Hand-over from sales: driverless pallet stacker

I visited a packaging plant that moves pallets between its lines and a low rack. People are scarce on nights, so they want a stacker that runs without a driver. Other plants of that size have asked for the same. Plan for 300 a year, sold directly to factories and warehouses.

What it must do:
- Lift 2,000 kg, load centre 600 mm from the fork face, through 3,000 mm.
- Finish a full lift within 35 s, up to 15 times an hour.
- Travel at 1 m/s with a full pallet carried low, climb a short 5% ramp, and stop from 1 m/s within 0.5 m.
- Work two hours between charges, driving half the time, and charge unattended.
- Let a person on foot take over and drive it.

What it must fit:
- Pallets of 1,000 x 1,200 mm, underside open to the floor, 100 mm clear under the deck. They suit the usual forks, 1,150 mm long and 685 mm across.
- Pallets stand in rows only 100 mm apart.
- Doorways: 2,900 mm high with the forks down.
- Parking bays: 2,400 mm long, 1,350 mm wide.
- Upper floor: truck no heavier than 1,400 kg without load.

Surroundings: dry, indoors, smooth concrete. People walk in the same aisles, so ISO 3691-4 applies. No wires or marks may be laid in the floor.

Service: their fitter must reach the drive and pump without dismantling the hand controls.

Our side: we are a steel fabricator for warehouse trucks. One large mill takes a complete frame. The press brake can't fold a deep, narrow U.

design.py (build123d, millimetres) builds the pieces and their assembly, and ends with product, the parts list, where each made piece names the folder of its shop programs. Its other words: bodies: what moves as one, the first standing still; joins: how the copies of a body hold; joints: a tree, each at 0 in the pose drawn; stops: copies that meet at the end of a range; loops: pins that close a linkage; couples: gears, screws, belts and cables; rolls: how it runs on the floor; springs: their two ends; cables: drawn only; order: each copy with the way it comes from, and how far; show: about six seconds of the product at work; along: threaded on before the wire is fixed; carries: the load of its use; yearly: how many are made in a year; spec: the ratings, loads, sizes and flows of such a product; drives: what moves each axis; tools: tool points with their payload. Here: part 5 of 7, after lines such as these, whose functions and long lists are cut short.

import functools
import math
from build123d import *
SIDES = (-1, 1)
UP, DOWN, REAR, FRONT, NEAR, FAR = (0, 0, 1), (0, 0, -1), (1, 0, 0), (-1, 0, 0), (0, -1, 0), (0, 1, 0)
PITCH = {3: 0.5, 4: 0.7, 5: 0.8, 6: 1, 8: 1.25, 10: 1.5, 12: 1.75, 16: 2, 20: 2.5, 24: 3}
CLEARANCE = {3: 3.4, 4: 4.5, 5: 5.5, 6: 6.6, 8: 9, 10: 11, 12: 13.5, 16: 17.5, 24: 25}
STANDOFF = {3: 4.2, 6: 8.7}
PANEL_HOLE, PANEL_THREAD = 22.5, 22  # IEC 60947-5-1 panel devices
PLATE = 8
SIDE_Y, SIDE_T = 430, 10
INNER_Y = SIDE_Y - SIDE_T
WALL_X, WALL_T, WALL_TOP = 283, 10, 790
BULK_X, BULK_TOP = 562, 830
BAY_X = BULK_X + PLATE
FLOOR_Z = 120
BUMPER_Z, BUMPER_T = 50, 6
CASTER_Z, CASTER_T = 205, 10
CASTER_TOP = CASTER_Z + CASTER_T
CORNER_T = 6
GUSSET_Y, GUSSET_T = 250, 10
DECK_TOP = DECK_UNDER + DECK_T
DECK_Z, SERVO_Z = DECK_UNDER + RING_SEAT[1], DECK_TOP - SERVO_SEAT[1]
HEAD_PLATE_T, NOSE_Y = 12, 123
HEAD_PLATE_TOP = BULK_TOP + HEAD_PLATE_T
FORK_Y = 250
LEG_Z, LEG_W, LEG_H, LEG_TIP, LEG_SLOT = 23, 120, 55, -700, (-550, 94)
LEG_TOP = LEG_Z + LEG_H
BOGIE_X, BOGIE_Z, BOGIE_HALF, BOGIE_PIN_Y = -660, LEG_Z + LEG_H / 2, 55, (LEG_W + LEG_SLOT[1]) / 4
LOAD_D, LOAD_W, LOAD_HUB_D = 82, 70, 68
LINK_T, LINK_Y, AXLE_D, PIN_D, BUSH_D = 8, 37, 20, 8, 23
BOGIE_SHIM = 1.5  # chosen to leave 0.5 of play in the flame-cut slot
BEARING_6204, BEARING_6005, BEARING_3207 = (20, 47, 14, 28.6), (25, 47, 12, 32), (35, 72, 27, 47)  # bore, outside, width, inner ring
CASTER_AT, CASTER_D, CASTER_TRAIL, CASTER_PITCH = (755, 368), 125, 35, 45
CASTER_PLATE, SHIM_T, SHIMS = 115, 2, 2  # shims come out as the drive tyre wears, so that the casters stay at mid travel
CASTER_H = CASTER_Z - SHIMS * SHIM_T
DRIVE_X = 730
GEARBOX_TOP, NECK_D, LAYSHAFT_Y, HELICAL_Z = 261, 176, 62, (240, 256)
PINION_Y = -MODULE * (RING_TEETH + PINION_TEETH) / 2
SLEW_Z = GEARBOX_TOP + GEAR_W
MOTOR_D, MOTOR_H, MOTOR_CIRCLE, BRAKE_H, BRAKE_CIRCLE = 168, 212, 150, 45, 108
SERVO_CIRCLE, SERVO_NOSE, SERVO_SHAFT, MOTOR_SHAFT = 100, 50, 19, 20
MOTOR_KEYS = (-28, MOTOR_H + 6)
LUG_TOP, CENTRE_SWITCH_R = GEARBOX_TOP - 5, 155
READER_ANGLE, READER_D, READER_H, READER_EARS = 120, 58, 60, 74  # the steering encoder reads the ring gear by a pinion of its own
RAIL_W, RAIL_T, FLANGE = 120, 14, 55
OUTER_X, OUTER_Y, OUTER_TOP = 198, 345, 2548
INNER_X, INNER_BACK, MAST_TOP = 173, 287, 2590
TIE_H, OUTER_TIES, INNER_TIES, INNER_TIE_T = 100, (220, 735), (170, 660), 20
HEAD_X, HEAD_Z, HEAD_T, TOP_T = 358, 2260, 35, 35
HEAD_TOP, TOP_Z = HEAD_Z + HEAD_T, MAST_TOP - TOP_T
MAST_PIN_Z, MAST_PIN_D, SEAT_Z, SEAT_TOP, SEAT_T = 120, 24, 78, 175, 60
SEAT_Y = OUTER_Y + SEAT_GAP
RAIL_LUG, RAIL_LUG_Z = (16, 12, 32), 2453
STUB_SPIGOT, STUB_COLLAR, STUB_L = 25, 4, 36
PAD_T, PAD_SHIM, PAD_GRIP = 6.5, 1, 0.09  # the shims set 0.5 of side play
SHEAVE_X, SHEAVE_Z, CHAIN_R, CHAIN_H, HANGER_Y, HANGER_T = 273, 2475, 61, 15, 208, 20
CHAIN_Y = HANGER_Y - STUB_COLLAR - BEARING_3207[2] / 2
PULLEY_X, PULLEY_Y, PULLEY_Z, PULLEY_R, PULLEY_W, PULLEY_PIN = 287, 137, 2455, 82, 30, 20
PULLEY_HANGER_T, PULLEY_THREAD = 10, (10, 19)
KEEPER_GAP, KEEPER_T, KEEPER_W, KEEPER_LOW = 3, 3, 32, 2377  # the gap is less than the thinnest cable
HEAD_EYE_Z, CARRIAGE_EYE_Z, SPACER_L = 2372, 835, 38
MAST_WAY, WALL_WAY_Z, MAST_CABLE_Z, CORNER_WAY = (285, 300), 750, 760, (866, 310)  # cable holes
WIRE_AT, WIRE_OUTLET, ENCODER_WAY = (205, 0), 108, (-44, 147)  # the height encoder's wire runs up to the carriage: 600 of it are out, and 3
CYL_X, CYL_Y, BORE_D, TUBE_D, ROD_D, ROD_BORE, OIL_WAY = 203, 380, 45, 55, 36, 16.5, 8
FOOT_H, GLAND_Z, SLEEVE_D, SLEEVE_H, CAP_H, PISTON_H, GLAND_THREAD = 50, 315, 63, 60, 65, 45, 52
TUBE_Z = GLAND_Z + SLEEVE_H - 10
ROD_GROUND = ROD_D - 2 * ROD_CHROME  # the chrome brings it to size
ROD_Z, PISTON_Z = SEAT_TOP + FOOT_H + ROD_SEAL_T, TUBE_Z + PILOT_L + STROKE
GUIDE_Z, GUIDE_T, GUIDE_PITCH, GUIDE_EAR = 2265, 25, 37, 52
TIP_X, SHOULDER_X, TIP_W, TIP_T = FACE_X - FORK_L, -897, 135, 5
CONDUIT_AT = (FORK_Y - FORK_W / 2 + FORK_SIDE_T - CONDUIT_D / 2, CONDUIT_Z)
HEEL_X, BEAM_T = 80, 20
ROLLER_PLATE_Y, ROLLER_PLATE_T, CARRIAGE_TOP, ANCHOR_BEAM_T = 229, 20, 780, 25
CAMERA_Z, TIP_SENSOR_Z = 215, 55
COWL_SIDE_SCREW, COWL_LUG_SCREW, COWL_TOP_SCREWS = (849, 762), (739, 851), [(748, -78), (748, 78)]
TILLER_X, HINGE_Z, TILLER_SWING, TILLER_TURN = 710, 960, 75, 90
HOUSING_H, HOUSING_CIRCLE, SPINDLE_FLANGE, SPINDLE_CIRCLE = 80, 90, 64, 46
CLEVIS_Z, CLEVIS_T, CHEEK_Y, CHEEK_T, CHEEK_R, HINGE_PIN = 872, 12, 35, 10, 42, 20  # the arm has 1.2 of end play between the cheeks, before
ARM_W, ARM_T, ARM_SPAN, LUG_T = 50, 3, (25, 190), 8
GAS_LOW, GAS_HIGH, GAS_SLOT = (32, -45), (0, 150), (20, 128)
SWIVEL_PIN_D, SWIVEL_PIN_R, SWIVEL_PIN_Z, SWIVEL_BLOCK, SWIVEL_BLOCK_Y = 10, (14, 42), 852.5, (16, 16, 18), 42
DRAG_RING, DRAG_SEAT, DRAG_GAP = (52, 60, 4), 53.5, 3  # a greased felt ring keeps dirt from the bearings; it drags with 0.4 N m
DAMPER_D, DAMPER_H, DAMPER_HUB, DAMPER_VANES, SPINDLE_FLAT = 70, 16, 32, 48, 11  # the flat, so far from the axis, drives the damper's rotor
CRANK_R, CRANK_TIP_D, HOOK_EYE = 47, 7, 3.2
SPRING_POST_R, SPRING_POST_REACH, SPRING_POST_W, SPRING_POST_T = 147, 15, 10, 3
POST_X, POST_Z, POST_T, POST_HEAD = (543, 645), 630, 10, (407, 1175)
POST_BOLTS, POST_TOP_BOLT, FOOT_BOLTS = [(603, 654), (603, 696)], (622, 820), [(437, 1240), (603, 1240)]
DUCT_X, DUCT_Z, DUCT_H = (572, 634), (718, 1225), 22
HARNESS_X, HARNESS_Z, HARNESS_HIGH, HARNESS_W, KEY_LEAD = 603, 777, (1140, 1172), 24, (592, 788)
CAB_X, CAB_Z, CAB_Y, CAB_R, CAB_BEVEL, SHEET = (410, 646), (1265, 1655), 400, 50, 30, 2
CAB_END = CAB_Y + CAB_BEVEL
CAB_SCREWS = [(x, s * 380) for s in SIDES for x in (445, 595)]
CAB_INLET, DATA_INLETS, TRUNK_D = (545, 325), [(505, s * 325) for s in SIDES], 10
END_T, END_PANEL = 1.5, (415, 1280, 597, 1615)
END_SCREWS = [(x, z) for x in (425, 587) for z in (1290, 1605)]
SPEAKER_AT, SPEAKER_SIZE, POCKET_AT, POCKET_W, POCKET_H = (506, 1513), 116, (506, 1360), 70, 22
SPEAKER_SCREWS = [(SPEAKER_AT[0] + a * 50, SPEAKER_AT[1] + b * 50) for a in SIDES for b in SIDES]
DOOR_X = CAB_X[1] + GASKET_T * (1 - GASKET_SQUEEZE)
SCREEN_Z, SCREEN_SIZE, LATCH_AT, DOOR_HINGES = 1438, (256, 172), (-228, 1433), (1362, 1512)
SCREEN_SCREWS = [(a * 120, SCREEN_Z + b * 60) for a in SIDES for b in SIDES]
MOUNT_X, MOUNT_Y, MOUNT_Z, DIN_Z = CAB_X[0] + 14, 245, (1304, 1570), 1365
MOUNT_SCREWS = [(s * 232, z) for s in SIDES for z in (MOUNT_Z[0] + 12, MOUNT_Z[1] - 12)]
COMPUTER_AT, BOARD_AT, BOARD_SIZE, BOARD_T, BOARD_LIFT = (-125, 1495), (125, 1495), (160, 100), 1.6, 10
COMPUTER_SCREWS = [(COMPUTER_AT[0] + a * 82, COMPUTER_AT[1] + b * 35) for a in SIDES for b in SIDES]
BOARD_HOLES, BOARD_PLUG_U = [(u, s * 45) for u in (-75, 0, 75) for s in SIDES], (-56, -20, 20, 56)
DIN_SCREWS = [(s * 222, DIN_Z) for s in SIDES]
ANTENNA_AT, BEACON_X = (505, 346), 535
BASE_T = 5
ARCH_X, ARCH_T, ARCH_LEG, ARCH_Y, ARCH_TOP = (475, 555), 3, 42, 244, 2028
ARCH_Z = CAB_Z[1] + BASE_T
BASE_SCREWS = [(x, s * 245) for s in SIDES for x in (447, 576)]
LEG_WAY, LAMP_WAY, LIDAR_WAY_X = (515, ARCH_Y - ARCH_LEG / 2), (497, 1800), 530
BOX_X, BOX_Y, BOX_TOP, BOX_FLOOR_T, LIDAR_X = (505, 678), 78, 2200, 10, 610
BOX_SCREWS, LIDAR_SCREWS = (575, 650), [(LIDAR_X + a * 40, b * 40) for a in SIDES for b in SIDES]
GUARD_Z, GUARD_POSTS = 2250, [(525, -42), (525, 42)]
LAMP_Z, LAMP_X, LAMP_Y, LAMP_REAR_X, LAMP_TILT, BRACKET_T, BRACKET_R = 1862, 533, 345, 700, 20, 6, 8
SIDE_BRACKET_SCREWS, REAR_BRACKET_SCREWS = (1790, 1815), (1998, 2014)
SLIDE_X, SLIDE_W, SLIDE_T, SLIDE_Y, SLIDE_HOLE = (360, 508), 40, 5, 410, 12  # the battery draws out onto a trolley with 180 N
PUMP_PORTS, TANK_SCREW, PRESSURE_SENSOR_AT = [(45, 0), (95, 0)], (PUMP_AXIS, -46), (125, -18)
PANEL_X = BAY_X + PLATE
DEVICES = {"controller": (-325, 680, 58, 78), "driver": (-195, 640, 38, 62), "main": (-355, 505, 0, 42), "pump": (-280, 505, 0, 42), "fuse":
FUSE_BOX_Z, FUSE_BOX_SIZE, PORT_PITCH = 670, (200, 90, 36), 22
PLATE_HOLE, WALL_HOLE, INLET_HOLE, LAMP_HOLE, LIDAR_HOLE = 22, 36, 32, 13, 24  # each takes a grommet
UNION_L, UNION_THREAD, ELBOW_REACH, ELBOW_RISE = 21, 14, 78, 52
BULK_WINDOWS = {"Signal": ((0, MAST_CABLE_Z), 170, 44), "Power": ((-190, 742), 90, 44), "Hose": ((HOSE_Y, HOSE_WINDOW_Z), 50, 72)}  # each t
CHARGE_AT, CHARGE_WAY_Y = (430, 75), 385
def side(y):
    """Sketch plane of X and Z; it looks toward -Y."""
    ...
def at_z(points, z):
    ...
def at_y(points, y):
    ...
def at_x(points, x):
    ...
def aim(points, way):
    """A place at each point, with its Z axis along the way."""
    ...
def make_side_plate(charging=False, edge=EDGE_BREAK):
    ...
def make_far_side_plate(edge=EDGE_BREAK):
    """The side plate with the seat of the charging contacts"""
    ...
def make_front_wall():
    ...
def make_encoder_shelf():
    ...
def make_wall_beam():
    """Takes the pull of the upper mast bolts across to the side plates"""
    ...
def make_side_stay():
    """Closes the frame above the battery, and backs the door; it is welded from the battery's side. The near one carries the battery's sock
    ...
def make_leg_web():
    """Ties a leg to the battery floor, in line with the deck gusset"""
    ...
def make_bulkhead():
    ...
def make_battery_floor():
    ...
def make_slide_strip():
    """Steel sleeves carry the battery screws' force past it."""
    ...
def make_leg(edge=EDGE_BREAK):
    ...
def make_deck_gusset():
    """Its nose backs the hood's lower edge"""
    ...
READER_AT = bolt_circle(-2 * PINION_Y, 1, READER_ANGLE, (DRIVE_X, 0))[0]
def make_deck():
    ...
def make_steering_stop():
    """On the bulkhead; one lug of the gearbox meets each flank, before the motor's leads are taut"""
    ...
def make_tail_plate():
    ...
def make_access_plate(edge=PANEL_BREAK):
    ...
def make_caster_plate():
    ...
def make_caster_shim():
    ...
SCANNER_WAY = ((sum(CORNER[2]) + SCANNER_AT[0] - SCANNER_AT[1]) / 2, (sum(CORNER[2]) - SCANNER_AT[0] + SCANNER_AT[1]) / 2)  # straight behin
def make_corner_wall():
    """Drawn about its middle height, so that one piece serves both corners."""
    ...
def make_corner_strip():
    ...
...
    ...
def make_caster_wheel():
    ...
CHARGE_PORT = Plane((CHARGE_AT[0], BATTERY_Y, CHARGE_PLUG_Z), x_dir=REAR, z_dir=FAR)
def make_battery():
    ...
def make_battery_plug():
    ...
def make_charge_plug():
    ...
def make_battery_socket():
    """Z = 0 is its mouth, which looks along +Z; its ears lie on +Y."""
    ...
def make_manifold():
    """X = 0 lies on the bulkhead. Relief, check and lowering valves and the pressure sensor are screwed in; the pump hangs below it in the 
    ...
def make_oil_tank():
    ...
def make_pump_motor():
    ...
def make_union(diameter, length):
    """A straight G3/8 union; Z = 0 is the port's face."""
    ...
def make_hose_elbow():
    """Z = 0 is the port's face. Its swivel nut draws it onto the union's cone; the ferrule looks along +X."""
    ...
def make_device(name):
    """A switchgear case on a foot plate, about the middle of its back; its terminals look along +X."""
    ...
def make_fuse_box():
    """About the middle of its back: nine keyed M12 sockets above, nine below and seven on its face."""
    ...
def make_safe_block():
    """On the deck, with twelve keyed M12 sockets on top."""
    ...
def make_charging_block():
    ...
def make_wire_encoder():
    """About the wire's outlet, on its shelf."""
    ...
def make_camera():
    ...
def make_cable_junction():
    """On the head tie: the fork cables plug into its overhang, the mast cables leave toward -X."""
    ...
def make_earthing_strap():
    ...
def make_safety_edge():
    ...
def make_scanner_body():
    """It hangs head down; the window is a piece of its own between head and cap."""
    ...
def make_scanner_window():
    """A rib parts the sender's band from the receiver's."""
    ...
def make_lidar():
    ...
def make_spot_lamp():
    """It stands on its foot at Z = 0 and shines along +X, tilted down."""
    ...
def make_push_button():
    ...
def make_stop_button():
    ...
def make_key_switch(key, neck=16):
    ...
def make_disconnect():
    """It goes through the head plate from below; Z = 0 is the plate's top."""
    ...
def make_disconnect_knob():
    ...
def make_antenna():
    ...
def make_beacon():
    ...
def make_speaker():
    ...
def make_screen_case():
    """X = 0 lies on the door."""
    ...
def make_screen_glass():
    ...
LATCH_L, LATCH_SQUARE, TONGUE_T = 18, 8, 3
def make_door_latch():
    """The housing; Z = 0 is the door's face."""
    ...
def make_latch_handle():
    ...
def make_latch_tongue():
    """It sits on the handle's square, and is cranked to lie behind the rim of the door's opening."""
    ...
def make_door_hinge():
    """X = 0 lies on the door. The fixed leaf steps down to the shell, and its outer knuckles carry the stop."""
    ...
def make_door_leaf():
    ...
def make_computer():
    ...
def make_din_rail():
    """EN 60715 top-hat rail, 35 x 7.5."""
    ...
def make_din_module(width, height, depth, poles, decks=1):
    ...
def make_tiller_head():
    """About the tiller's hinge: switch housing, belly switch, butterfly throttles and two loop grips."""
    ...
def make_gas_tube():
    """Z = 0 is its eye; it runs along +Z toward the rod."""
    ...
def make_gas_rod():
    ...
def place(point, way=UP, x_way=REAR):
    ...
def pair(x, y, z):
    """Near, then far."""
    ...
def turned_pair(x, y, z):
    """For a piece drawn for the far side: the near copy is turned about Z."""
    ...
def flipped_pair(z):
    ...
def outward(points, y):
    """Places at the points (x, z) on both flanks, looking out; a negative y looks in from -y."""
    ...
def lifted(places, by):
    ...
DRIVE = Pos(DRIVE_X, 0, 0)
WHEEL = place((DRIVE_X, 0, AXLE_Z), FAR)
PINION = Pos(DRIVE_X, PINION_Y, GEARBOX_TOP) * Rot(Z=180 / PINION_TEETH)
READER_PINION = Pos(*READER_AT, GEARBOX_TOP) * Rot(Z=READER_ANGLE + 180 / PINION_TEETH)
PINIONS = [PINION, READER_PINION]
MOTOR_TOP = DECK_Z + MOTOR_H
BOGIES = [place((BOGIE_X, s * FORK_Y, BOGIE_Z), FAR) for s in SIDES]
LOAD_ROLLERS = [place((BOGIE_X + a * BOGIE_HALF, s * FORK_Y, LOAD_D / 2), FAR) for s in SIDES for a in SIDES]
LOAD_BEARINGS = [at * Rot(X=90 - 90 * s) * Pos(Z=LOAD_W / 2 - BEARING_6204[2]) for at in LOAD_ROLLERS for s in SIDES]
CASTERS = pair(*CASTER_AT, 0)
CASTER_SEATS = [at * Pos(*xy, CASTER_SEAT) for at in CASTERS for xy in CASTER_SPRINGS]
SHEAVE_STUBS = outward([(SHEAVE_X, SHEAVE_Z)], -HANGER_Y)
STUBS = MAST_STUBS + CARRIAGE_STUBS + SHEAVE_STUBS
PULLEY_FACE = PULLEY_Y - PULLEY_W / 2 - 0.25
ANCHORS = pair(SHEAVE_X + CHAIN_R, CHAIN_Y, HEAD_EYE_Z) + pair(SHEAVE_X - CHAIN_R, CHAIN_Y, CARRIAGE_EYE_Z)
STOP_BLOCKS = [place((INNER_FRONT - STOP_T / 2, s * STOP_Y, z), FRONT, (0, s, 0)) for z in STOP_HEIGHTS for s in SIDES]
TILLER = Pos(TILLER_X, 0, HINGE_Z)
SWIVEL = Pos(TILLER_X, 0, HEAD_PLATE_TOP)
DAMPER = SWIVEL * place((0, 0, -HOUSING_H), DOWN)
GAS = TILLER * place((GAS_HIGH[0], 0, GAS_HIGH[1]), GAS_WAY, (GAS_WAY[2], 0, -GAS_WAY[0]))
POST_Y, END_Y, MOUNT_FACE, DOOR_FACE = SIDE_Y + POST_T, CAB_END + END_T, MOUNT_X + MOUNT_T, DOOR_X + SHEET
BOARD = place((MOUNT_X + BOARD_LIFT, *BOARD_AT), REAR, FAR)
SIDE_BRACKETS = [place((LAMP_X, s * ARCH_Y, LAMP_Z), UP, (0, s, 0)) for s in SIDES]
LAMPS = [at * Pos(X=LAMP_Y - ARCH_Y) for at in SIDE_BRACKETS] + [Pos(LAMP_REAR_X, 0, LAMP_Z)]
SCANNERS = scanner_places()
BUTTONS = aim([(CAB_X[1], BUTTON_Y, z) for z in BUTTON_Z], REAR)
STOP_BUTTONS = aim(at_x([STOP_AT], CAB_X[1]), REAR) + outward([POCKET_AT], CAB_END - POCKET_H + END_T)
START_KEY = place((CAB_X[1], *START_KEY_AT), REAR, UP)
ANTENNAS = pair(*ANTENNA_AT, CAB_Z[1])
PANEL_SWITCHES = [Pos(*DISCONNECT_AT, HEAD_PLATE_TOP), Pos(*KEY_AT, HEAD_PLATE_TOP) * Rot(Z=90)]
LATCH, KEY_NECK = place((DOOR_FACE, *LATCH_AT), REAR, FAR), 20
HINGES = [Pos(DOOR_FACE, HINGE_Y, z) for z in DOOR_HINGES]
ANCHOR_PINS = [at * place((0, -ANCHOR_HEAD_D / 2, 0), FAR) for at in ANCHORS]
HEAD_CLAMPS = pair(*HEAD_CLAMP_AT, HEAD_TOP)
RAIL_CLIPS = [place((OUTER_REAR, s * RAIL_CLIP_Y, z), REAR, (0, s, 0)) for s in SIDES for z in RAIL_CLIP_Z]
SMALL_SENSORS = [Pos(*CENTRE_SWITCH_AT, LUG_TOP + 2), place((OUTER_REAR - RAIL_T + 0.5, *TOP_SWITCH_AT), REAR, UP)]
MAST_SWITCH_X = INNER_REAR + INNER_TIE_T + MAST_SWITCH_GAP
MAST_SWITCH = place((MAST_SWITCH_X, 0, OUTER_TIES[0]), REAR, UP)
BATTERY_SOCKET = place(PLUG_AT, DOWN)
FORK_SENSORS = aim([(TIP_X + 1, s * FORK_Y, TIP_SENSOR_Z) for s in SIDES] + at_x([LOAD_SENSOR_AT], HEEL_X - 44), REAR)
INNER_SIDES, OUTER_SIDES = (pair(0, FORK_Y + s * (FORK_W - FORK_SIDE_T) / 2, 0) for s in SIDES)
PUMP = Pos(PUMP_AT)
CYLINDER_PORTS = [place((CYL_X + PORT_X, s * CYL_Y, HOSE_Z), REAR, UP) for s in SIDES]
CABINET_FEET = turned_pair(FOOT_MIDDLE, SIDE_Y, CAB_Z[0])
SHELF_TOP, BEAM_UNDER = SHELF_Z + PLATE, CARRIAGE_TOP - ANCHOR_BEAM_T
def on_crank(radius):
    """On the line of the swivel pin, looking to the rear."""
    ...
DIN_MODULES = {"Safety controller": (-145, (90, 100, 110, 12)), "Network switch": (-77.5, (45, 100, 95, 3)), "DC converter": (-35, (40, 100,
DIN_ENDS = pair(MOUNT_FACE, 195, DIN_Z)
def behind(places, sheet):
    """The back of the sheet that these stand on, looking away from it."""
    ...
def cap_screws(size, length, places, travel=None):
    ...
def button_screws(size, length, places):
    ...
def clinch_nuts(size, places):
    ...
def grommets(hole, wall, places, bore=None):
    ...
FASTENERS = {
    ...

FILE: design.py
    "Plate grommet": grommets(PLATE_HOLE, CORNER_T, [place((SCANNER_WAY[0], s * SCANNER_WAY[1], (CASTER_Z + BUMPER_Z) / 2), (1, s, 0), UP) for s in SIDES]
                              + pair(*CORNER_WAY, CASTER_TOP) + pair(*MAST_WAY, HEAD_TOP) + pair(PULLEY_X - PULLEY_R, PULLEY_Y, CARRIAGE_TOP)
                              + aim(at_x([ENCODER_WAY], WALL_X), FRONT) + aim(at_z(DATA_INLETS, CAB_Z[0]), DOWN)),
    "Wall grommet": grommets(WALL_HOLE, WALL_T, aim([(WALL_X + WALL_T, s * CYL_Y, WALL_WAY_Z) for s in SIDES], REAR) + [Pos(CHARGE_AT[0], CHARGE_WAY_Y, FLOOR_Z)]),
    "Cabinet grommet": grommets(INLET_HOLE, SHEET, aim([(CAB_INLET[0], s * CAB_INLET[1], CAB_Z[0]) for s in SIDES], DOWN), TRUNK_D),
    "Lidar grommet": grommets(LIDAR_HOLE, ARCH_T + BOX_FLOOR_T, [Pos(LIDAR_WAY_X, 0, ARCH_TOP + BOX_FLOOR_T)]),
    "Lead grommet": grommets(LAMP_HOLE, ARCH_T, outward([LAMP_WAY], ARCH_Y) + aim([(LIDAR_WAY_X, 0, ARCH_TOP - ARCH_LEG)], DOWN) + aim(at_y([KEY_LEAD], -NOSE_Y), NEAR)),
    "Post bolt": button_screws(10, 20, outward(POST_BOLTS, POST_Y)),
    "Post top bolt": button_screws(10, 20, outward([POST_TOP_BOLT], -INNER_Y)),
    "Foot bolt": button_screws(8, 25, outward(FOOT_BOLTS, POST_Y)),
    "Foot nut": ("ISO7040 M8", make_lock_nut, outward(FOOT_BOLTS, FOOT_T - SIDE_Y), 90),
    "Cabinet screw": cap_screws(6, 12, aim(at_z(CAB_SCREWS, CAB_Z[0] - FOOT_T), DOWN), 65),
    "Shell clinch nut": clinch_nuts(6, aim(at_z(CAB_SCREWS, CAB_Z[0] + SHEET), UP) + aim(at_z(BASE_SCREWS, CAB_Z[1] - SHEET), DOWN)),
    "Hinge clinch nut": clinch_nuts(4, aim(at_x(FIXED_LEAF_SCREWS, CAB_X[1] - SHEET), FRONT)),
    "Door clinch nut": clinch_nuts(4, aim(at_x(DOOR_LEAF_SCREWS, DOOR_X), FRONT)),
    "End clinch nut": clinch_nuts(4, outward(END_SCREWS, SHEET - CAB_END)),
    "Speaker clinch nut": clinch_nuts(4, outward(SPEAKER_SCREWS, -CAB_END)),
    "End screw": button_screws(4, 8, outward(END_SCREWS, END_Y)),
    "Speaker screw": button_screws(4, 12, outward(SPEAKER_SCREWS, END_Y + 8)),
    "Hinge screw": button_screws(4, 16, aim(at_x(FIXED_LEAF_SCREWS, DOOR_FACE + HINGE_LEAF), REAR)),
    "Leaf screw": button_screws(4, 10, aim(at_x(DOOR_LEAF_SCREWS, DOOR_FACE + HINGE_LEAF), REAR)),
    "Tongue screw": button_screws(6, 10, behind([LATCH], LATCH_L + TONGUE_T + 0.05)),
    "Screen screw": button_screws(4, 8, aim(at_x(SCREEN_SCREWS, DOOR_X), FRONT)),
    "Plate standoff": ("STANDOFF M6x14", lambda: make_ring(6, STANDOFF[6], MOUNT_X - CAB_X[0]), aim(at_x(MOUNT_SCREWS, CAB_X[0]), REAR), -16),
    "Mount screw": cap_screws(6, 12, aim(at_x(MOUNT_SCREWS, MOUNT_FACE), REAR)),
    "Board standoff": ("STANDOFF M3x10", lambda: make_ring(3, STANDOFF[3], BOARD_LIFT), aim(at_x(board_posts(), MOUNT_X), REAR), -12),
    "Board screw": cap_screws(3, 6, [BOARD * Pos(*at, BOARD_T) for at in BOARD_HOLES]),
    "Computer screw": button_screws(4, 8, aim(at_x(COMPUTER_SCREWS, MOUNT_FACE + 3), REAR)),
    "Rail screw": button_screws(4, 6, aim(at_x(DIN_SCREWS, MOUNT_FACE + 1), REAR)),
    "Panel nut": (
        "M22x1.5 panel nut",
        lambda: make_nut(27, 6, PANEL_THREAD),
        behind(BUTTONS + [START_KEY, STOP_BUTTONS[0]] + ANTENNAS, SHEET) + behind(STOP_BUTTONS[1:], END_T) + behind([Pos(BEACON_X, 0, ARCH_Z)], BASE_T) + PANEL_SWITCHES[:1] + behind(PANEL_SWITCHES[1:], HEAD_PLATE_T) + behind([LATCH], SHEET),
        90,
    ),
    "Small sensor nut": ("M12x1 sensor nut", lambda: make_nut(17, 4, 12), [SMALL_SENSORS[0] * Pos(Z=DECK_TOP - LUG_TOP - 2), SMALL_SENSORS[1] * Pos(Z=RAIL_T - 0.5), MAST_SWITCH * Pos(Z=WALL_X - MAST_SWITCH_X)], 45),
    "Fork sensor nut": ("M18x1 sensor nut", lambda: make_nut(24, 4, 18), lifted(FORK_SENSORS[:2], PLATE + 1) + lifted(FORK_SENSORS[2:], 44), 65),
    "Base screw": button_screws(6, 12, aim(at_z(BASE_SCREWS, ARCH_Z), UP)),
    "Lidar screw": cap_screws(6, 20, aim(at_z(LIDAR_SCREWS, ARCH_TOP), DOWN)),
    "Box screw": button_screws(4, 12, outward([(x, ARCH_TOP + BOX_FLOOR_T / 2) for x in BOX_SCREWS], BOX_Y + SHEET)),
    "Guard screw": button_screws(5, 12, aim(at_z(GUARD_POSTS, BOX_TOP - SHEET), DOWN) + aim(at_z(GUARD_POSTS, GUARD_Z + SHEET), UP)),
    "Arch clinch nut": clinch_nuts(5, outward([(LAMP_X, z) for z in SIDE_BRACKET_SCREWS], ARCH_T - ARCH_Y) + aim([(ARCH_X[1] - ARCH_T, 0, z) for z in REAR_BRACKET_SCREWS], FRONT)),
    "Bracket screw": button_screws(5, 12, outward([(LAMP_X, z) for z in SIDE_BRACKET_SCREWS], ARCH_Y + BRACKET_T) + aim([(ARCH_X[1] + BRACKET_T, 0, z) for z in REAR_BRACKET_SCREWS], REAR)),
    "Lamp screw": cap_screws(8, 16, behind(LAMPS, BRACKET_T)),
    "Scanner screw": button_screws(5, 12, [at * p for at in SCANNERS for p in aim(at_x(SCANNER_BACK_SCREWS, SCANNER_BRACKET_X), FRONT)]),

    "Scanner guard screw": button_screws(4, 8, [at * p for at in SCANNERS for p in outward([SCANNER_SIDE_SCREW, (SCANNER_SIDE_SCREW[0], 125)], 42)]),
    "Scanner foot screw": button_screws(5, 12, behind([at * Pos(p) for at in SCANNERS for p in SCANNER_FOOT_SCREWS], BUMPER_T)),
}


def set_out(places, shape):
    return [at * shape for at in places]


def fitted(name):
    _, shape, places, _ = FASTENERS[name]
    return set_out(places, shape())


def din_module(name):
    y, sizes = DIN_MODULES[name]
    return Pos(MOUNT_FACE, y, DIN_Z) * make_din_module(*sizes)


if __name__ == "__main__":
    assembly = Compound(children=[
        make_front_wall(),  # Front wall-1
        make_bulkhead(),  # Bulkhead-1
        Pos(0, SIDE_T / 2 - SIDE_Y, 0) * make_side_plate(),  # Side plate-1
        Pos(0, SIDE_Y - SIDE_T / 2, 0) * make_far_side_plate(),  # Far side plate-1
        make_battery_floor(),  # Battery floor-1
        make_wall_beam(),  # Wall beam-1
        make_encoder_shelf(),  # Encoder shelf-1
        Pos(BAY_X, 0, LUG_TOP) * make_steering_stop(),  # Steering stop-1
        *set_out([Pos(x, 0, FLOOR_Z) for x in SLIDE_X], make_slide_strip()),  # Slide strip
        *set_out(pair(0, INNER_Y - SIDE_T / 2, 0), make_side_stay()),  # Side stay
        *set_out(pair(0, GUSSET_Y + GUSSET_T / 2, 0), make_leg_web()),  # Leg web
        Pos(BULK_X, *BULK_WINDOWS["Signal"][0]) * make_edge_trim("Signal"),  # Signal edge trim-1
        Pos(BULK_X, *BULK_WINDOWS["Power"][0]) * make_edge_trim("Power"),  # Power edge trim-1
        Pos(BULK_X, *BULK_WINDOWS["Hose"][0]) * make_edge_trim("Hose"),  # Hose edge trim-1
        *set_out(pair(0, FORK_Y, 0), make_leg()),  # Leg
        *set_out(pair(0, GUSSET_Y + GUSSET_T / 2, 0), make_deck_gusset()),  # Deck gusset
        make_deck(),  # Deck-1
        make_tail_plate(),  # Tail plate-1
        *set_out(flipped_pair(CASTER_Z + CASTER_T / 2), make_caster_plate()),  # Caster plate
        *set_out(flipped_pair((CASTER_Z + BUMPER_Z) / 2), make_corner_wall()),  # Corner wall
        *set_out([Pos(863, s * 372, CASTER_TOP) * Rot(Z=-s * 45) for s in SIDES], make_corner_strip()),  # Corner strip
        make_bumper_plate(),  # Bumper plate-1
        Pos(948, 0, BUMPER_Z) * make_bumper_rib(),  # Bumper rib-1
        *set_out(SCANNERS, make_scanner_kerb()),  # Scanner kerb
        make_head_plate(),  # Head plate-1
        *set_out(pair(COWL_LUG_SCREW[0], NOSE_Y - SWIVEL_BLOCK[1] / 2, HEAD_PLATE_TOP), make_cowl_lug()),  # Cowl lug
        *set_out(pair(0, NOSE_Y - PLATE / 2, 0), make_tiller_gusset()),  # Tiller gusset
        Pos(0, -SEAT_Y - SEAT_T / 2, 0) * make_near_seat(),  # Near seat-1
        Pos(0, SEAT_Y + SEAT_T / 2, 0) * make_far_seat(),  # Far seat-1
        make_access_plate(),  # Access plate-1
        *set_out(pair(0, INNER_Y + PLATE / 2, 0), make_battery_door()),  # Battery door
        *set_out(pair(0, INNER_Y - PLATE / 2, 0), make_door_tab()),  # Door tab
        make_safety_edge(),  # Safety edge-1
        Pos(STRAP_SCREW[0], -SEAT_Y - SEAT_T, STRAP_SCREW[1]) * Rot(Z=180) * make_earthing_strap(),  # Earthing strap-1
        *set_out([Pos(BOGIE_X, s * FORK_Y + a * (LINK_Y + LINK_T / 2), BOGIE_Z) for s in SIDES for a in SIDES], make_bogie_link()),  # Bogie link
        *set_out([at * Rot(X=90 - 90 * s) * Pos(Z=LINK_Y) for at in BOGIES for s in SIDES], make_ring(AXLE_D + 0.01, BUSH_D, LINK_T)),  # Bogie bush
        *set_out(BOGIES, make_bogie_pin()),  # Bogie pin
        *set_out([at * Rot(X=90 - 90 * s) * Pos(Z=LINK_Y + LINK_T) for at in BOGIES for s in SIDES], make_ring(AXLE_D + 0.1, 28, BOGIE_SHIM)),  # Bogie shim
        *set_out([Pos(BOGIE_X, s * FORK_Y - BOGIE_PIN_Y, LEG_Z) for s in SIDES], make_ring(3, 5, LEG_H)),  # Bogie spring pin
        *fitted("Bogie stop pin"),  # Bogie stop pin
        *set_out(LOAD_ROLLERS, make_load_axle()),  # Load axle
        *set_out(LOAD_ROLLERS, make_load_hub()),  # Load hub
        *set_out(LOAD_ROLLERS, make_load_tyre()),  # Load tyre
        *set_out(LOAD_BEARINGS, inner_ring(BEARING_6204)),  # Load bearing inner
        *set_out(LOAD_BEARINGS, outer_ring(BEARING_6204)),  # Load bearing outer
        *set_out(lifted(LOAD_BEARINGS, BEARING_6204[2]), make_ring(AXLE_D + 0.1, 28, LINK_Y - LOAD_W / 2)),  # Axle shim
        *set_out([at * place((0, 20, s * (LINK_Y + LINK_T / 2)), NEAR) for at in LOAD_ROLLERS for s in SIDES], make_ring(2.4, 4, 40)),  # Axle spring pin
        *set_out([at * Pos(Z=CASTER_H + k * SHIM_T) for at in CASTERS for k in range(SHIMS)], make_caster_shim()),  # Caster shim
        *set_out(CASTERS, make_caster_top()),  # Caster top
        *set_out(CASTERS, make_caster_fork()),  # Caster fork
        *set_out(CASTERS, make_caster_arm()),  # Caster arm
        *set_out(CASTER_SEATS, make_caster_spring()),  # Caster spring
        *set_out([at * place((CASTER_TRAIL, 0, CASTER_D / 2), FAR) for at in CASTERS], make_caster_wheel()),  # Caster wheel
        DRIVE * make_gearbox(),  # Gearbox-1
        DRIVE * make_gearbox_input(),  # Gearbox input-1
        DRIVE * Pos(Y=LAYSHAFT_Y) * make_gearbox_layshaft(),  # Gearbox layshaft-1
        WHEEL * make_gearbox_output(),  # Gearbox output-1
        WHEEL * make_wheel_rim(),  # Wheel rim-1
        WHEEL * make_drive_tyre(),  # Drive tyre-1
        DRIVE * Pos(Z=GEARBOX_TOP) * make_ring_gear(),  # Ring gear-1
        DRIVE * Pos(Z=SLEW_Z) * make_slewing_inner(),  # Slewing ring inner-1
        DRIVE * Pos(Z=SLEW_Z) * make_slewing_outer(),  # Slewing ring outer-1
        DRIVE * Pos(Z=DECK_Z) * make_motor_stator(),  # Traction stator-1
        DRIVE * Pos(Z=DECK_Z) * make_motor_rotor(),  # Traction rotor-1
        DRIVE * Pos(Z=MOTOR_TOP) * make_brake(),  # Parking brake-1
        DRIVE * Pos(Z=MOTOR_TOP) * make_brake_disc(),  # Brake disc-1
        DRIVE * Pos(Z=MOTOR_TOP + BRAKE_H) * make_angle_sensor(20.1),  # Traction encoder-1
        Pos(DRIVE_X, PINION_Y, SERVO_Z) * make_steering_servo(),  # Steering servo-1
        PINION * make_steering_shaft(),  # Steering shaft-1
        Pos(*READER_AT, DECK_TOP) * Rot(Z=READER_ANGLE - 90) * make_steering_encoder(),  # Steering encoder-1
        READER_PINION * make_steering_shaft(),  # Encoder shaft-1
        *set_out(PINIONS, make_pinion()),  # Steering pinion
        *set_out([DRIVE * Pos(MOTOR_SHAFT / 2, 0, DECK_Z + z) for z in MOTOR_KEYS] + [at * Pos(SERVO_SHAFT / 2, 0, 0.5) for at in PINIONS], make_shaft_key()),  # Shaft key
        *set_out(lifted(PINIONS, -3), make_ring(CLEARANCE[6], 26, 3)),  # Pinion washer
        SMALL_SENSORS[0] * make_barrel_sensor(12, 100),  # Centre switch-1
        Pos(OUTER_X, -OUTER_Y, LEG_TOP) * make_near_outer_rail(),  # Near outer rail-1
        Pos(OUTER_X, OUTER_Y, LEG_TOP) * make_far_outer_rail(),  # Far outer rail-1
        *set_out(pair(OUTER_X - RAIL_W / 2, OUTER_Y + RAIL_LUG[1] / 2, RAIL_LUG_Z), make_rail_lug()),  # Rail lug
        *set_out([Pos(Z=z) for z in OUTER_TIES], make_mast_tie()),  # Mast tie
        make_head_tie(),  # Head tie-1
        make_near_gusset(),  # Near gusset-1
        make_far_gusset(),  # Far gusset-1
        make_mast_screen(),  # Mast screen-1
        *set_out(outward([(OUTER_X, MAST_PIN_Z)], SEAT_Y + SEAT_T), make_mast_pin()),  # Mast pin
        SMALL_SENSORS[1] * make_barrel_sensor(12, 40),  # Top switch-1
        MAST_SWITCH * make_barrel_sensor(12, 40),  # Mast switch-1
        Pos(*WIRE_AT, SHELF_TOP) * make_wire_encoder(),  # Height encoder-1
        *set_out(pair(JUNCTION_X, PULLEY_Y, HEAD_TOP), make_cable_junction()),  # Cable junction
        *set_out(HEAD_CLAMPS, make_head_clamp()),  # Cable clamp
        *set_out(RAIL_CLIPS, make_rail_clip()),  # Cable clip
        Pos(INNER_X, -INNER_BACK, LEG_TOP) * make_near_inner_rail(),  # Near inner rail-1
        Pos(INNER_X, INNER_BACK, LEG_TOP) * make_far_inner_rail(),  # Far inner rail-1
        *set_out([Pos(Z=z) for z in INNER_TIES], make_inner_tie()),  # Inner tie
        make_top_tie(),  # Top tie-1
        *set_out(pair(SHEAVE_X, HANGER_Y + HANGER_T / 2, SHEAVE_Z), make_sheave_hanger()),  # Sheave hanger
        *set_out(pair(PULLEY_X, PULLEY_FACE - PULLEY_HANGER_T / 2, PULLEY_Z), make_pulley_hanger()),  # Pulley hanger
        *set_out(pair(PULLEY_X, PULLEY_FACE + KEEPER_W / 2, PULLEY_Z), make_cable_keeper()),  # Cable keeper
        *set_out(STUBS, make_stub()),  # Stub
        *set_out(lifted(STUBS, STUB_COLLAR), inner_ring(BEARING_3207)),  # Mast bearing inner
        *set_out(lifted(STUBS, STUB_COLLAR), outer_ring(BEARING_3207)),  # Mast bearing outer
        *set_out(lifted(STUBS, STUB_GROOVE + 0.05), make_circlip(CLIP_ROOT, 43, 1.5)),  # Stub circlip
        *set_out(STUBS[:8], make_mast_roller()),  # Mast roller
        *set_out(lifted(STUBS[:8], STUB_L + PAD_SHIM), make_thrust_pad()),  # Thrust pad
        *set_out(SHEAVE_STUBS, make_sheave()),  # Chain sheave
        *set_out(outward([(PULLEY_X, PULLEY_Z)], PULLEY_FACE), make_pulley_pin()),  # Pulley pin
        *set_out(outward([(PULLEY_X, PULLEY_Z)], PULLEY_Y), make_cable_pulley()),  # Cable pulley
        *set_out(STOP_BLOCKS, make_stop_block()),  # Stop block
        *set_out(ANCHORS, make_chain_anchor()),  # Chain anchor
        *set_out(ANCHORS, make_chain_end()),  # Chain end
        *set_out(ANCHOR_PINS, make_anchor_pin()),  # Anchor pin
        *set_out(lifted(ANCHOR_PINS, ANCHOR_HEAD_D + 0.22), make_circlip(5, 11, 0.7)),  # Anchor clip
        *set_out(pair(SHEAVE_X + CHAIN_R, CHAIN_Y, HEAD_Z - SPACER_L), make_anchor_spacer()),  # Anchor spacer
        *set_out(pair(CYL_X, CYL_Y, SEAT_TOP), make_rod_foot()),  # Rod foot
        *set_out(pair(CYL_X, CYL_Y, ROD_Z), make_piston_rod()),  # Cylinder rod
        *set_out(pair(CYL_X, CYL_Y, PISTON_Z), make_piston()),  # Piston
        *set_out(pair(CYL_X, CYL_Y, PISTON_Z + SEAL_Z[0]), make_piston_seal()),  # Piston seal
        *set_out(pair(CYL_X, CYL_Y, PISTON_Z + BAND_Z[0] + 0.1), make_circlip(2 * BAND_ROOT, BORE_D - 0.06, 9.7)),  # Guide band
        *set_out(pair(CYL_X, CYL_Y, TUBE_Z), make_cylinder_tube()),  # Cylinder tube
        *set_out(pair(CYL_X, CYL_Y, TOP_Z - CAP_H), make_cylinder_cap()),  # Cylinder cap
        *set_out(pair(CYL_X, CYL_Y, GLAND_Z), make_gland_sleeve()),  # Gland sleeve
        *set_out(pair(CYL_X, CYL_Y, GLAND_Z), make_gland()),  # Gland
        *set_out(pair(CYL_X, CYL_Y, GLAND_Z - 14), make_ring(ROD_GROUND, 44, 6)),  # Rod wiper
        *set_out(turned_pair(CYL_X, OUTER_Y, GUIDE_Z + GUIDE_T / 2), make_cylinder_guide()),  # Cylinder guide
        *set_out(CYLINDER_PORTS, make_union(UNION_THREAD, UNION_L)),  # Burst valve
        *set_out(CYLINDER_PORTS, make_hose_elbow()),  # Hose elbow
        *set_out([PUMP * at for at in aim(at_y(PUMP_PORTS, -60), NEAR)], make_union(17, 36)),  # Hose fitting
        OUTER_SIDES[0] * make_outer_fork_side(),  # Outer fork side-1
        OUTER_SIDES[1] * make_far_outer_fork_side(),  # Far outer fork side-1
        INNER_SIDES[0] * make_inner_fork_side(),  # Inner fork side-1
        INNER_SIDES[1] * make_far_inner_fork_side(),  # Far inner fork side-1
        *set_out(pair(0, FORK_Y, 0), make_fork_top()),  # Fork top
        *set_out(pair(0, *CONDUIT_AT), make_fork_conduit()),  # Fork conduit
        *set_out(pair(0, FORK_Y, 0), make_fork_tip()),  # Fork tip
        *set_out(pair(TIP_X + 2, FORK_Y, 0), make_tip_plate()),  # Tip plate
        *set_out(pair(0, FORK_Y, 0), make_shank_cover()),  # Shank cover
        make_low_beam(),  # Low beam-1
        make_high_beam(),  # High beam-1
        *set_out(pair(0, ROLLER_PLATE_Y - ROLLER_PLATE_T / 2, 0), make_roller_plate()),  # Roller plate
        make_anchor_beam(),  # Anchor beam-1
        *set_out(turned_pair(PULLEY_X - PULLEY_R, PULLEY_Y, BEAM_UNDER), make_tensioner()),  # Cable tensioner
        *set_out(FORK_SENSORS, make_barrel_sensor(18, 56)),  # Fork sensor
        Pos(HEEL_X - BEAM_T, 0, CAMERA_Z) * make_camera(),  # Depth camera-1
        make_battery(),  # Battery-1
        BATTERY_SOCKET * make_battery_socket(),  # Battery socket-1
        BATTERY_SOCKET * make_battery_plug(),  # Battery plug-1
        CHARGE_PORT.location * make_charge_plug(),  # Charge plug-1
        Pos(CHARGE_AT[0], SIDE_Y, CHARGE_AT[1]) * make_charging_block(),  # Charging contacts-1
        PUMP * make_manifold(),  # Valve block-1
        PUMP * make_oil_tank(),  # Oil tank-1
        PUMP * make_pump_motor(),  # Pump motor-1
        make_controller_plate(),  # Controller plate-1
        Pos(PANEL_X, *DEVICES["controller"][:2]) * make_device("controller"),  # Traction controller-1
        Pos(PANEL_X, *DEVICES["driver"][:2]) * make_device("driver"),  # Steering driver-1
        *set_out([Pos(PANEL_X, *DEVICES[name][:2]) for name in ("main", "pump")], make_device("main")),  # Contactor
        Pos(PANEL_X, *DEVICES["fuse"][:2]) * make_device("fuse"),  # Main fuse-1
        Pos(PANEL_X, *DEVICES["pump fuse"][:2]) * make_device("pump fuse"),  # Pump fuse-1
        Pos(PANEL_X, *DEVICES["branch"][:2]) * make_device("branch"),  # Branch fuses-1
        Pos(BAY_X, 0, FUSE_BOX_Z) * make_fuse_box(),  # Fuse box-1
        make_safe_block(),  # Safe block-1
        make_hood(),  # Hood-1
        make_lid(),  # Lid-1
        make_cowl(),  # Cowl-1
        make_switch_panel(),  # Switch panel-1
        PANEL_SWITCHES[0] * make_disconnect(),  # Disconnect switch-1
        PANEL_SWITCHES[0] * make_disconnect_knob(),  # Disconnect knob-1
        PANEL_SWITCHES[1] * make_key_switch(52, KEY_NECK),  # Truck key switch-1
        SWIVEL * make_tiller_housing(),  # Tiller housing-1
        *set_out([SWIVEL * Pos(Z=z) for z in (-BEARING_6005[2], -HOUSING_H)], inner_ring(BEARING_6005)),  # Tiller bearing inner
        *set_out([SWIVEL * Pos(Z=z) for z in (-BEARING_6005[2], -HOUSING_H)], outer_ring(BEARING_6005)),  # Tiller bearing outer
        SWIVEL * make_tiller_spindle(),  # Tiller spindle-1
        SWIVEL * Pos(Z=-HOUSING_H - 1.25) * make_circlip(SPINDLE_GROOVE, 31, 1.2),  # Spindle circlip-1
        DAMPER * make_damper_case(),  # Damper case-1
        DAMPER * make_damper_rotor(),  # Damper rotor-1
        DAMPER * Pos(Z=DAMPER_H) * make_angle_sensor(25.1),  # Tiller sensor-1
        *set_out(pair(TILLER_X - SWIVEL_PIN_D / 2, SWIVEL_BLOCK_Y, HEAD_PLATE_TOP), make_swivel_stop()),  # Swivel stop
        on_crank(0) * make_swivel_pin(),  # Swivel pin-1
        on_crank(CRANK_R) * make_centring_spring(),  # Centring spring-1
        Pos(TILLER_X + SPRING_POST_R, 0, SWIVEL_PIN_Z) * make_spring_post(),  # Spring post-1
        SWIVEL * Pos(Z=DRAG_GAP - DRAG_RING[2]) * make_ring(*DRAG_RING),  # Drag ring-1
        TILLER * make_clevis_base(),  # Clevis base-1
        *set_out(pair(TILLER_X, CHEEK_Y + CHEEK_T / 2, HINGE_Z), make_clevis_cheek()),  # Clevis cheek
        TILLER * make_clevis_front(),  # Clevis front-1
        TILLER * make_clevis_back(),  # Clevis back-1
        *set_out(pair(TILLER_X, 7.2, HINGE_Z), make_spring_ear()),  # Spring ear

        TILLER * place((GAS_LOW[0], -10, GAS_LOW[1]), FAR) * make_ring(5, PIN_D, 20),  # Ear pin-1
        TILLER * place((0, 0, 0), FAR) * make_hinge_pin(),  # Hinge pin-1
        *set_out(outward([(TILLER_X, HINGE_Z)], CHEEK_Y + CHEEK_T), make_hinge_cap()),  # Hinge cap
        TILLER * make_tiller_arm(),  # Tiller arm-1
        *set_out(pair(TILLER_X, (ARM_W + LUG_T) / 2, HINGE_Z), make_arm_lug()),  # Arm lug
        *set_out(outward([(TILLER_X, HINGE_Z)], ARM_W / 2), make_stepped((BUSH_D, 0, LUG_T), (30, LUG_T, LUG_T + 1.4), bore=HINGE_PIN + 0.02)),  # Arm bush
        *set_out(outward([(TILLER_X + GAS_HIGH[0], HINGE_Z + GAS_HIGH[1])], 4.1), make_ring(8.2, 12, ARM_W / 2 - ARM_T - 4.1)),  # Spring spacer
        GAS * make_gas_tube(),  # Gas spring tube-1
        GAS * make_gas_rod(),  # Gas spring rod-1
        TILLER * make_tiller_head(),  # Tiller head-1
        *set_out(pair(0, SIDE_Y + POST_T / 2, 0), make_post()),  # Post
        *set_out(outward([(sum(DUCT_X) / 2, sum(DUCT_Z) / 2)], POST_Y), make_post_duct()),  # Post duct
        *set_out(CABINET_FEET, make_cabinet_foot()),  # Cabinet foot
        *set_out([at * Pos(X=s * (FOOT_HALF - FOOT_T / 2)) for at in CABINET_FEET for s in SIDES], make_foot_gusset()),  # Foot gusset
        make_cabinet_shell(),  # Cabinet shell-1
        make_cabinet_back(),  # Cabinet back-1
        side(-CAB_Y).location * make_near_end(),  # Near end-1
        side(CAB_Y).location * make_far_end(),  # Far end-1
        *set_out(pair(0, CAB_END + END_T / 2, 0), make_end_panel()),  # End panel
        *set_out(outward([POCKET_AT], CAB_END), make_stop_pocket()),  # Stop pocket
        *set_out(outward([SPEAKER_AT], END_Y), make_speaker()),  # Speaker
        *set_out(STOP_BUTTONS, make_stop_button()),  # Stop button
        *set_out(BUTTONS[::2], make_push_button()),  # White button
        BUTTONS[1] * make_push_button(),  # Green button-1
        START_KEY * make_key_switch(10),  # Mode key switch-1
        make_cabinet_door(),  # Cabinet door-1
        make_door_gasket(),  # Door gasket-1
        *set_out(HINGES, make_door_hinge()),  # Door hinge
        *set_out(HINGES, make_door_leaf()),  # Door leaf
        LATCH * make_door_latch(),  # Door latch-1
        LATCH * make_latch_handle(),  # Latch handle-1
        LATCH * make_latch_tongue(),  # Latch tongue-1
        Pos(DOOR_FACE, 0, SCREEN_Z) * make_screen_case(),  # Screen case-1
        Pos(DOOR_FACE, 0, SCREEN_Z) * make_screen_glass(),  # Screen glass-1
        make_mounting_plate(),  # Mounting plate-1
        Pos(MOUNT_FACE, *COMPUTER_AT) * make_computer(),  # Computer-1
        BOARD * make_relay_board(),  # Relay board-1
        Pos(MOUNT_FACE, 0, DIN_Z) * make_din_rail(),  # DIN rail-1
        din_module("Safety controller"),  # Safety controller-1
        din_module("Network switch"),  # Network switch-1
        din_module("DC converter"),  # DC converter-1
        din_module("Terminal strip"),  # Terminal strip-1
        *set_out(DIN_ENDS, make_din_module(10, 46, 36, 1)),  # Rail end clip
        *set_out(ANTENNAS, make_antenna()),  # Antenna
        make_arch_base(),  # Arch base-1
        *set_out([Pos(X=ARCH_X[0]), Pos(X=ARCH_X[1] - ARCH_T)], make_arch_plate()),  # Arch plate
        make_outer_wrap(),  # Outer wrap-1
        make_inner_wrap(),  # Inner wrap-1
        Pos(BEACON_X, 0, ARCH_Z) * make_beacon(),  # Beacon-1
        make_lidar_floor(),  # Lidar floor-1
        Pos(LIDAR_X, 0, ARCH_TOP + BOX_FLOOR_T) * make_lidar(),  # Lidar-1
        make_lidar_box(),  # Lidar box-1
        make_lidar_side(),  # Lidar side-1
        make_lidar_lid(),  # Lidar lid-1
        *set_out(pair(0, BOX_Y + SHEET / 2, 0), make_box_strip()),  # Box strip
        *set_out([Pos(*at, BOX_TOP) for at in GUARD_POSTS], make_ring(5, 10, GUARD_Z - BOX_TOP)),  # Guard post
        make_lidar_guard(),  # Lidar guard-1
        *set_out(SIDE_BRACKETS, make_side_lamp_bracket()),  # Side lamp bracket
        Pos(ARCH_X[1], 0, LAMP_Z) * make_rear_lamp_bracket(),  # Rear lamp bracket-1
        *set_out(LAMPS, make_spot_lamp()),  # Spot lamp
        *set_out(SCANNERS, make_scanner_bracket()),  # Scanner bracket
        *set_out(SCANNERS, make_scanner_body()),  # Scanner
        *set_out(SCANNERS, make_scanner_window()),  # Scanner window
        *set_out(SCANNERS, make_scanner_guard()),  # Scanner guard
        *fitted("Access screw"),  # Access screw
        *fitted("Door screw"),  # Door screw
        *fitted("Caster screw"),  # Caster screw
        *fitted("Edge screw"),  # Edge screw
        *fitted("Wheel nut"),  # Wheel nut
        *fitted("Ring screw"),  # Ring screw
        *fitted("Deck screw"),  # Deck screw
        *fitted("Motor screw"),  # Motor screw
        *fitted("Brake screw"),  # Brake screw
        *fitted("Encoder screw"),  # Encoder screw
        *fitted("Servo screw"),  # Servo screw
        *fitted("Pinion screw"),  # Pinion screw
        *fitted("Steering encoder screw"),  # Steering encoder screw
        *fitted("Safe block screw"),  # Safe block screw
        *fitted("Socket screw"),  # Socket screw
        *fitted("Mast bolt"),  # Mast bolt
        *fitted("Foot set screw"),  # Foot set screw
        *fitted("Pin set screw"),  # Pin set screw
        *fitted("Bleed screw"),  # Bleed screw
        *fitted("Breather"),  # Breather
        *fitted("Rod seal"),  # Rod seal
        *fitted("Pad shim"),  # Pad shim
        *fitted("Clamp screw"),  # Clamp screw
        *fitted("Clip screw"),  # Clip screw
        *fitted("Guide screw"),  # Guide screw
        *fitted("Cylinder screw"),  # Cylinder screw
        *fitted("Mast screen screw"),  # Mast screen screw
        *fitted("Pulley screw"),  # Pulley screw
        *fitted("Stop screw"),  # Stop screw
        *fitted("Junction screw"),  # Junction screw
        *fitted("Anchor nut"),  # Anchor nut
        *fitted("Anchor locknut"),  # Anchor locknut
        *fitted("Anchor top nut"),  # Anchor top nut
        *fitted("Wire encoder screw"),  # Wire encoder screw
        *fitted("Wire screw"),  # Wire screw
        *fitted("Tensioner screw"),  # Tensioner screw
        *fitted("Camera screw"),  # Camera screw
        *fitted("Strap screw"),  # Strap screw
        *fitted("Battery screw"),  # Battery screw
        *fitted("Battery sleeve"),  # Battery sleeve
        *fitted("Slide screw"),  # Slide screw
        *fitted("Pump screw"),  # Pump screw
        *fitted("Pump motor screw"),  # Pump motor screw
        *fitted("Tank screw"),  # Tank screw
        *fitted("Fuse box screw"),  # Fuse box screw
        *fitted("Plate screw"),  # Plate screw
        *fitted("Device screw"),  # Device screw
        *fitted("Contact screw"),  # Contact screw
        *fitted("Housing screw"),  # Housing screw
        *fitted("Sensor screw"),  # Sensor screw
        *fitted("Clevis screw"),  # Clevis screw
        *fitted("Cap screw"),  # Cap screw
        *fitted("Spring screw"),  # Spring screw
        *fitted("Spring nut"),  # Spring nut
        *fitted("Head screw"),  # Head screw
        *fitted("Arm screw"),  # Arm screw
        *fitted("Hood screw"),  # Hood screw
        *fitted("Lid screw"),  # Lid screw
        *fitted("Cowl standoff"),  # Cowl standoff
        *fitted("Cowl screw"),  # Cowl screw
        *fitted("Cover sleeve"),  # Cover sleeve
        *fitted("Guide sleeve"),  # Guide sleeve
        *fitted("Cap sleeve"),  # Cap sleeve
        *fitted("Plate grommet"),  # Plate grommet
        *fitted("Wall grommet"),  # Wall grommet
        *fitted("Cabinet grommet"),  # Cabinet grommet
        *fitted("Lead grommet"),  # Lead grommet
        *fitted("Lidar grommet"),  # Lidar grommet
        *fitted("Post bolt"),  # Post bolt
        *fitted("Post top bolt"),  # Post top bolt
        *fitted("Foot bolt"),  # Foot bolt
        *fitted("Foot nut"),  # Foot nut
        *fitted("Cabinet screw"),  # Cabinet screw
        *fitted("Shell clinch nut"),  # Shell clinch nut
        *fitted("Hinge clinch nut"),  # Hinge clinch nut
        *fitted("Door clinch nut"),  # Door clinch nut
        *fitted("End clinch nut"),  # End clinch nut
        *fitted("Speaker clinch nut"),  # Speaker clinch nut
        *fitted("End screw"),  # End screw
        *fitted("Speaker screw"),  # Speaker screw
        *fitted("Hinge screw"),  # Hinge screw
        *fitted("Leaf screw"),  # Leaf screw
        *fitted("Tongue screw"),  # Tongue screw
        *fitted("Screen screw"),  # Screen screw
        *fitted("Plate standoff"),  # Plate standoff
        *fitted("Mount screw"),  # Mount screw
        *fitted("Board standoff"),  # Board standoff
        *fitted("Board screw"),  # Board screw
        *fitted("Computer screw"),  # Computer screw
        *fitted("Rail screw"),  # Rail screw
        *fitted("Panel nut"),  # Panel nut
        *fitted("Small sensor nut"),  # Small sensor nut
        *fitted("Fork sensor nut"),  # Fork sensor nut
        *fitted("Base screw"),  # Base screw
        *fitted("Lidar screw"),  # Lidar screw
        *fitted("Box screw"),  # Box screw
        *fitted("Guard screw"),  # Guard screw
        *fitted("Arch clinch nut"),  # Arch clinch nut
        *fitted("Bracket screw"),  # Bracket screw
        *fitted("Lamp screw"),  # Lamp screw
        *fitted("Scanner screw"),  # Scanner screw
        *fitted("Scanner guard screw"),  # Scanner guard screw
        *fitted("Scanner foot screw"),  # Scanner foot screw
    ])


# ---- The product

S690QL, S355, S235, DC01, C45 = "structural steel S690QL", "structural steel S355", "mild steel S235", "steel DC01", "steel C45"
BLACK, ORANGE, ZINC, BLACK_PLASTIC = "#2a2a2c paint", "#f7931a paint", "zinc steel", "#1c1c1e plastic"


def n(name, *numbers):
    """Copies by name: n("Leg", 1, 2); a fastener's name alone gives all of its copies."""
    return [f"{name}-{k}" for k in numbers or range(1, len(FASTENERS[name][2]) + 1 if name in FASTENERS else 2)]


def two(name):
    return n(name, 1, 2)


def ones(*names):
    return [copy for name in names for copy in n(name)]


def twos(*names):
    return [copy for name in names for copy in two(name)]


def made(material, finish, *names):
    return {name: {"folder": name.lower().replace(" ", "_"), "material": material, "finish": finish} for name in names}


def bought(what, finish, grams, threads=(), **words):
    return {"bought": what, "finish": finish, "grams": grams, **({"threads": list(threads)} if threads else {}), **words}


def thread(points, way, size, depth, pitch=None, male=False):
    """Threads that start at the points and run against the way."""
    return [{"male": male, "d": size, "pitch": pitch or PITCH[size], "from": list(p), "to": list(Vector(p) - Vector(way) * depth)} for p in points]


ORIGIN = [(0, 0, 0)]
PANEL_MALE = thread(ORIGIN, UP, PANEL_THREAD, 16, 1.5, True)
GEARBOX = "helical-bevel wheel gearbox 28:1, oil-filled, 600 N m, with tapered roller bearings and lip seal"
TRACTION = "AC traction motor 24 V 2.2 kW, 3000 rpm, 7 N m, with temperature sensor"
SERVO = "steering servo motor 24 V 400 W with 50:1 planetary reducer and absolute encoder"
READER = "safe absolute multiturn encoder 24 V, two channels, with bearing nose and keyed 19 shaft"
DAMPER_NAME = "hollow-shaft viscous rotary damper 70 x 16, both ways, 1.5 N m s/rad, limited to 8 N m"
SLEWING = "sealed four-point ball slewing bearing 176 x 290 x 34"
CASTER = "swivel caster 125 x 50 with a swinging arm for two coil springs, polyurethane, 500 kg"
POWER_UNIT = "power unit manifold with 4 cm3 gear pump, suction pipe and strainer, 180 bar relief, check and 24 V pressure-compensated proportional lowering valve with manual release, and pressure sensor"
SCANNER = "safety laser scanner 24 V 4 W, 275 degrees"
SCREEN = "touch screen 10.1 inch 24 V 10 W"
GAS_SPRING = "gas spring 8/18, 250 N, 60 stroke, extension damped to 30 mm/s, with eyes"
DOOR_LATCH = "quarter-turn cabinet latch with detent and folding handle"
DOOR_HINGE = "torque hinge 44 x 44, 1.5 N m, with a stop at 110 degrees"
BRAKE = "spring-applied electromagnetic brake 24 V 30 W, 20 N m"
BEARING_NAME = "double-row angular contact ball bearing 3207-2RS, 35 x 72 x 27"

PIECES = {
    **made(S355, BLACK, "Front wall", "Bulkhead", "Leg", "Deck", "Deck gusset", "Near seat", "Far seat", "Near outer rail", "Far outer rail", "Mast tie", "Head tie"),
    **made(S355, BLACK, "Near inner rail", "Far inner rail", "Inner tie", "Top tie", "Sheave hanger", "Stub", "Cylinder tube", "Cylinder cap", "Gland sleeve"),
    **made(S690QL, BLACK, "Outer fork side", "Inner fork side", "Far outer fork side", "Far inner fork side"),
    **made(S355, BLACK, "Fork top", "Low beam", "High beam", "Roller plate", "Anchor beam", "Bogie link"),
    **made(S355, BLACK, "Side plate", "Far side plate", "Wall beam", "Side stay", "Leg web", "Clevis front"),
    **made(S235, BLACK, "Battery floor", "Tail plate", "Caster plate", "Corner wall", "Corner strip", "Bumper plate", "Bumper rib", "Head plate"),
    **made(S235, BLACK, "Tiller gusset", "Access plate", "Battery door", "Door tab", "Near gusset", "Far gusset", "Pulley hanger", "Stop block", "Fork tip", "Tip plate", "Shank cover"),
    **made(S235, BLACK, "Clevis base", "Clevis cheek", "Clevis back", "Spring ear", "Tiller arm", "Arm lug", "Post", "Cabinet foot", "Arch base", "Lidar floor"),
    **made(S235, BLACK, "Side lamp bracket", "Rear lamp bracket", "Scanner bracket", "Wheel rim", "Fork conduit", "Swivel stop"),
    **made(S235, BLACK, "Encoder shelf", "Steering stop", "Scanner kerb", "Cowl lug", "Rail lug", "Cable keeper", "Foot gusset", "Spring post"),
    **made(DC01, BLACK, "Mast screen", "Switch panel", "Post duct", "Cabinet door", "Arch plate", "Outer wrap", "Inner wrap", "Lidar box", "Lidar side", "Lidar lid", "Lidar guard", "Scanner guard", "Box strip"),
    **made(DC01, ORANGE, "Cabinet shell", "Cabinet back", "Near end", "Far end", "End panel", "Stop pocket"),
    **made(C45, "steel", "Load hub"),
    **made(C45, "blackened steel", "Bogie pin", "Load axle", "Chain sheave", "Pulley pin", "Anchor spacer", "Rod foot", "Piston", "Tiller spindle", "Hinge pin", "Swivel pin"),
    **made("spring steel", "blackened steel", "Caster spring", "Centring spring"),
    **made("alloy steel 42CrMo4", "blackened steel", "Chain anchor", "Mast pin", "Ring gear", "Steering pinion"),
    **made("case-hardening steel 16MnCr5", "steel", "Mast roller"),
    **made(C45, "chrome", "Cylinder rod"),
    **made("cast iron", "blackened steel", "Gland"),
    **made("aluminium 6061-T6", "aluminium", "Controller plate", "Tiller housing"),
    **made("galvanised steel DX51D", ZINC, "Mounting plate", "Caster shim"),
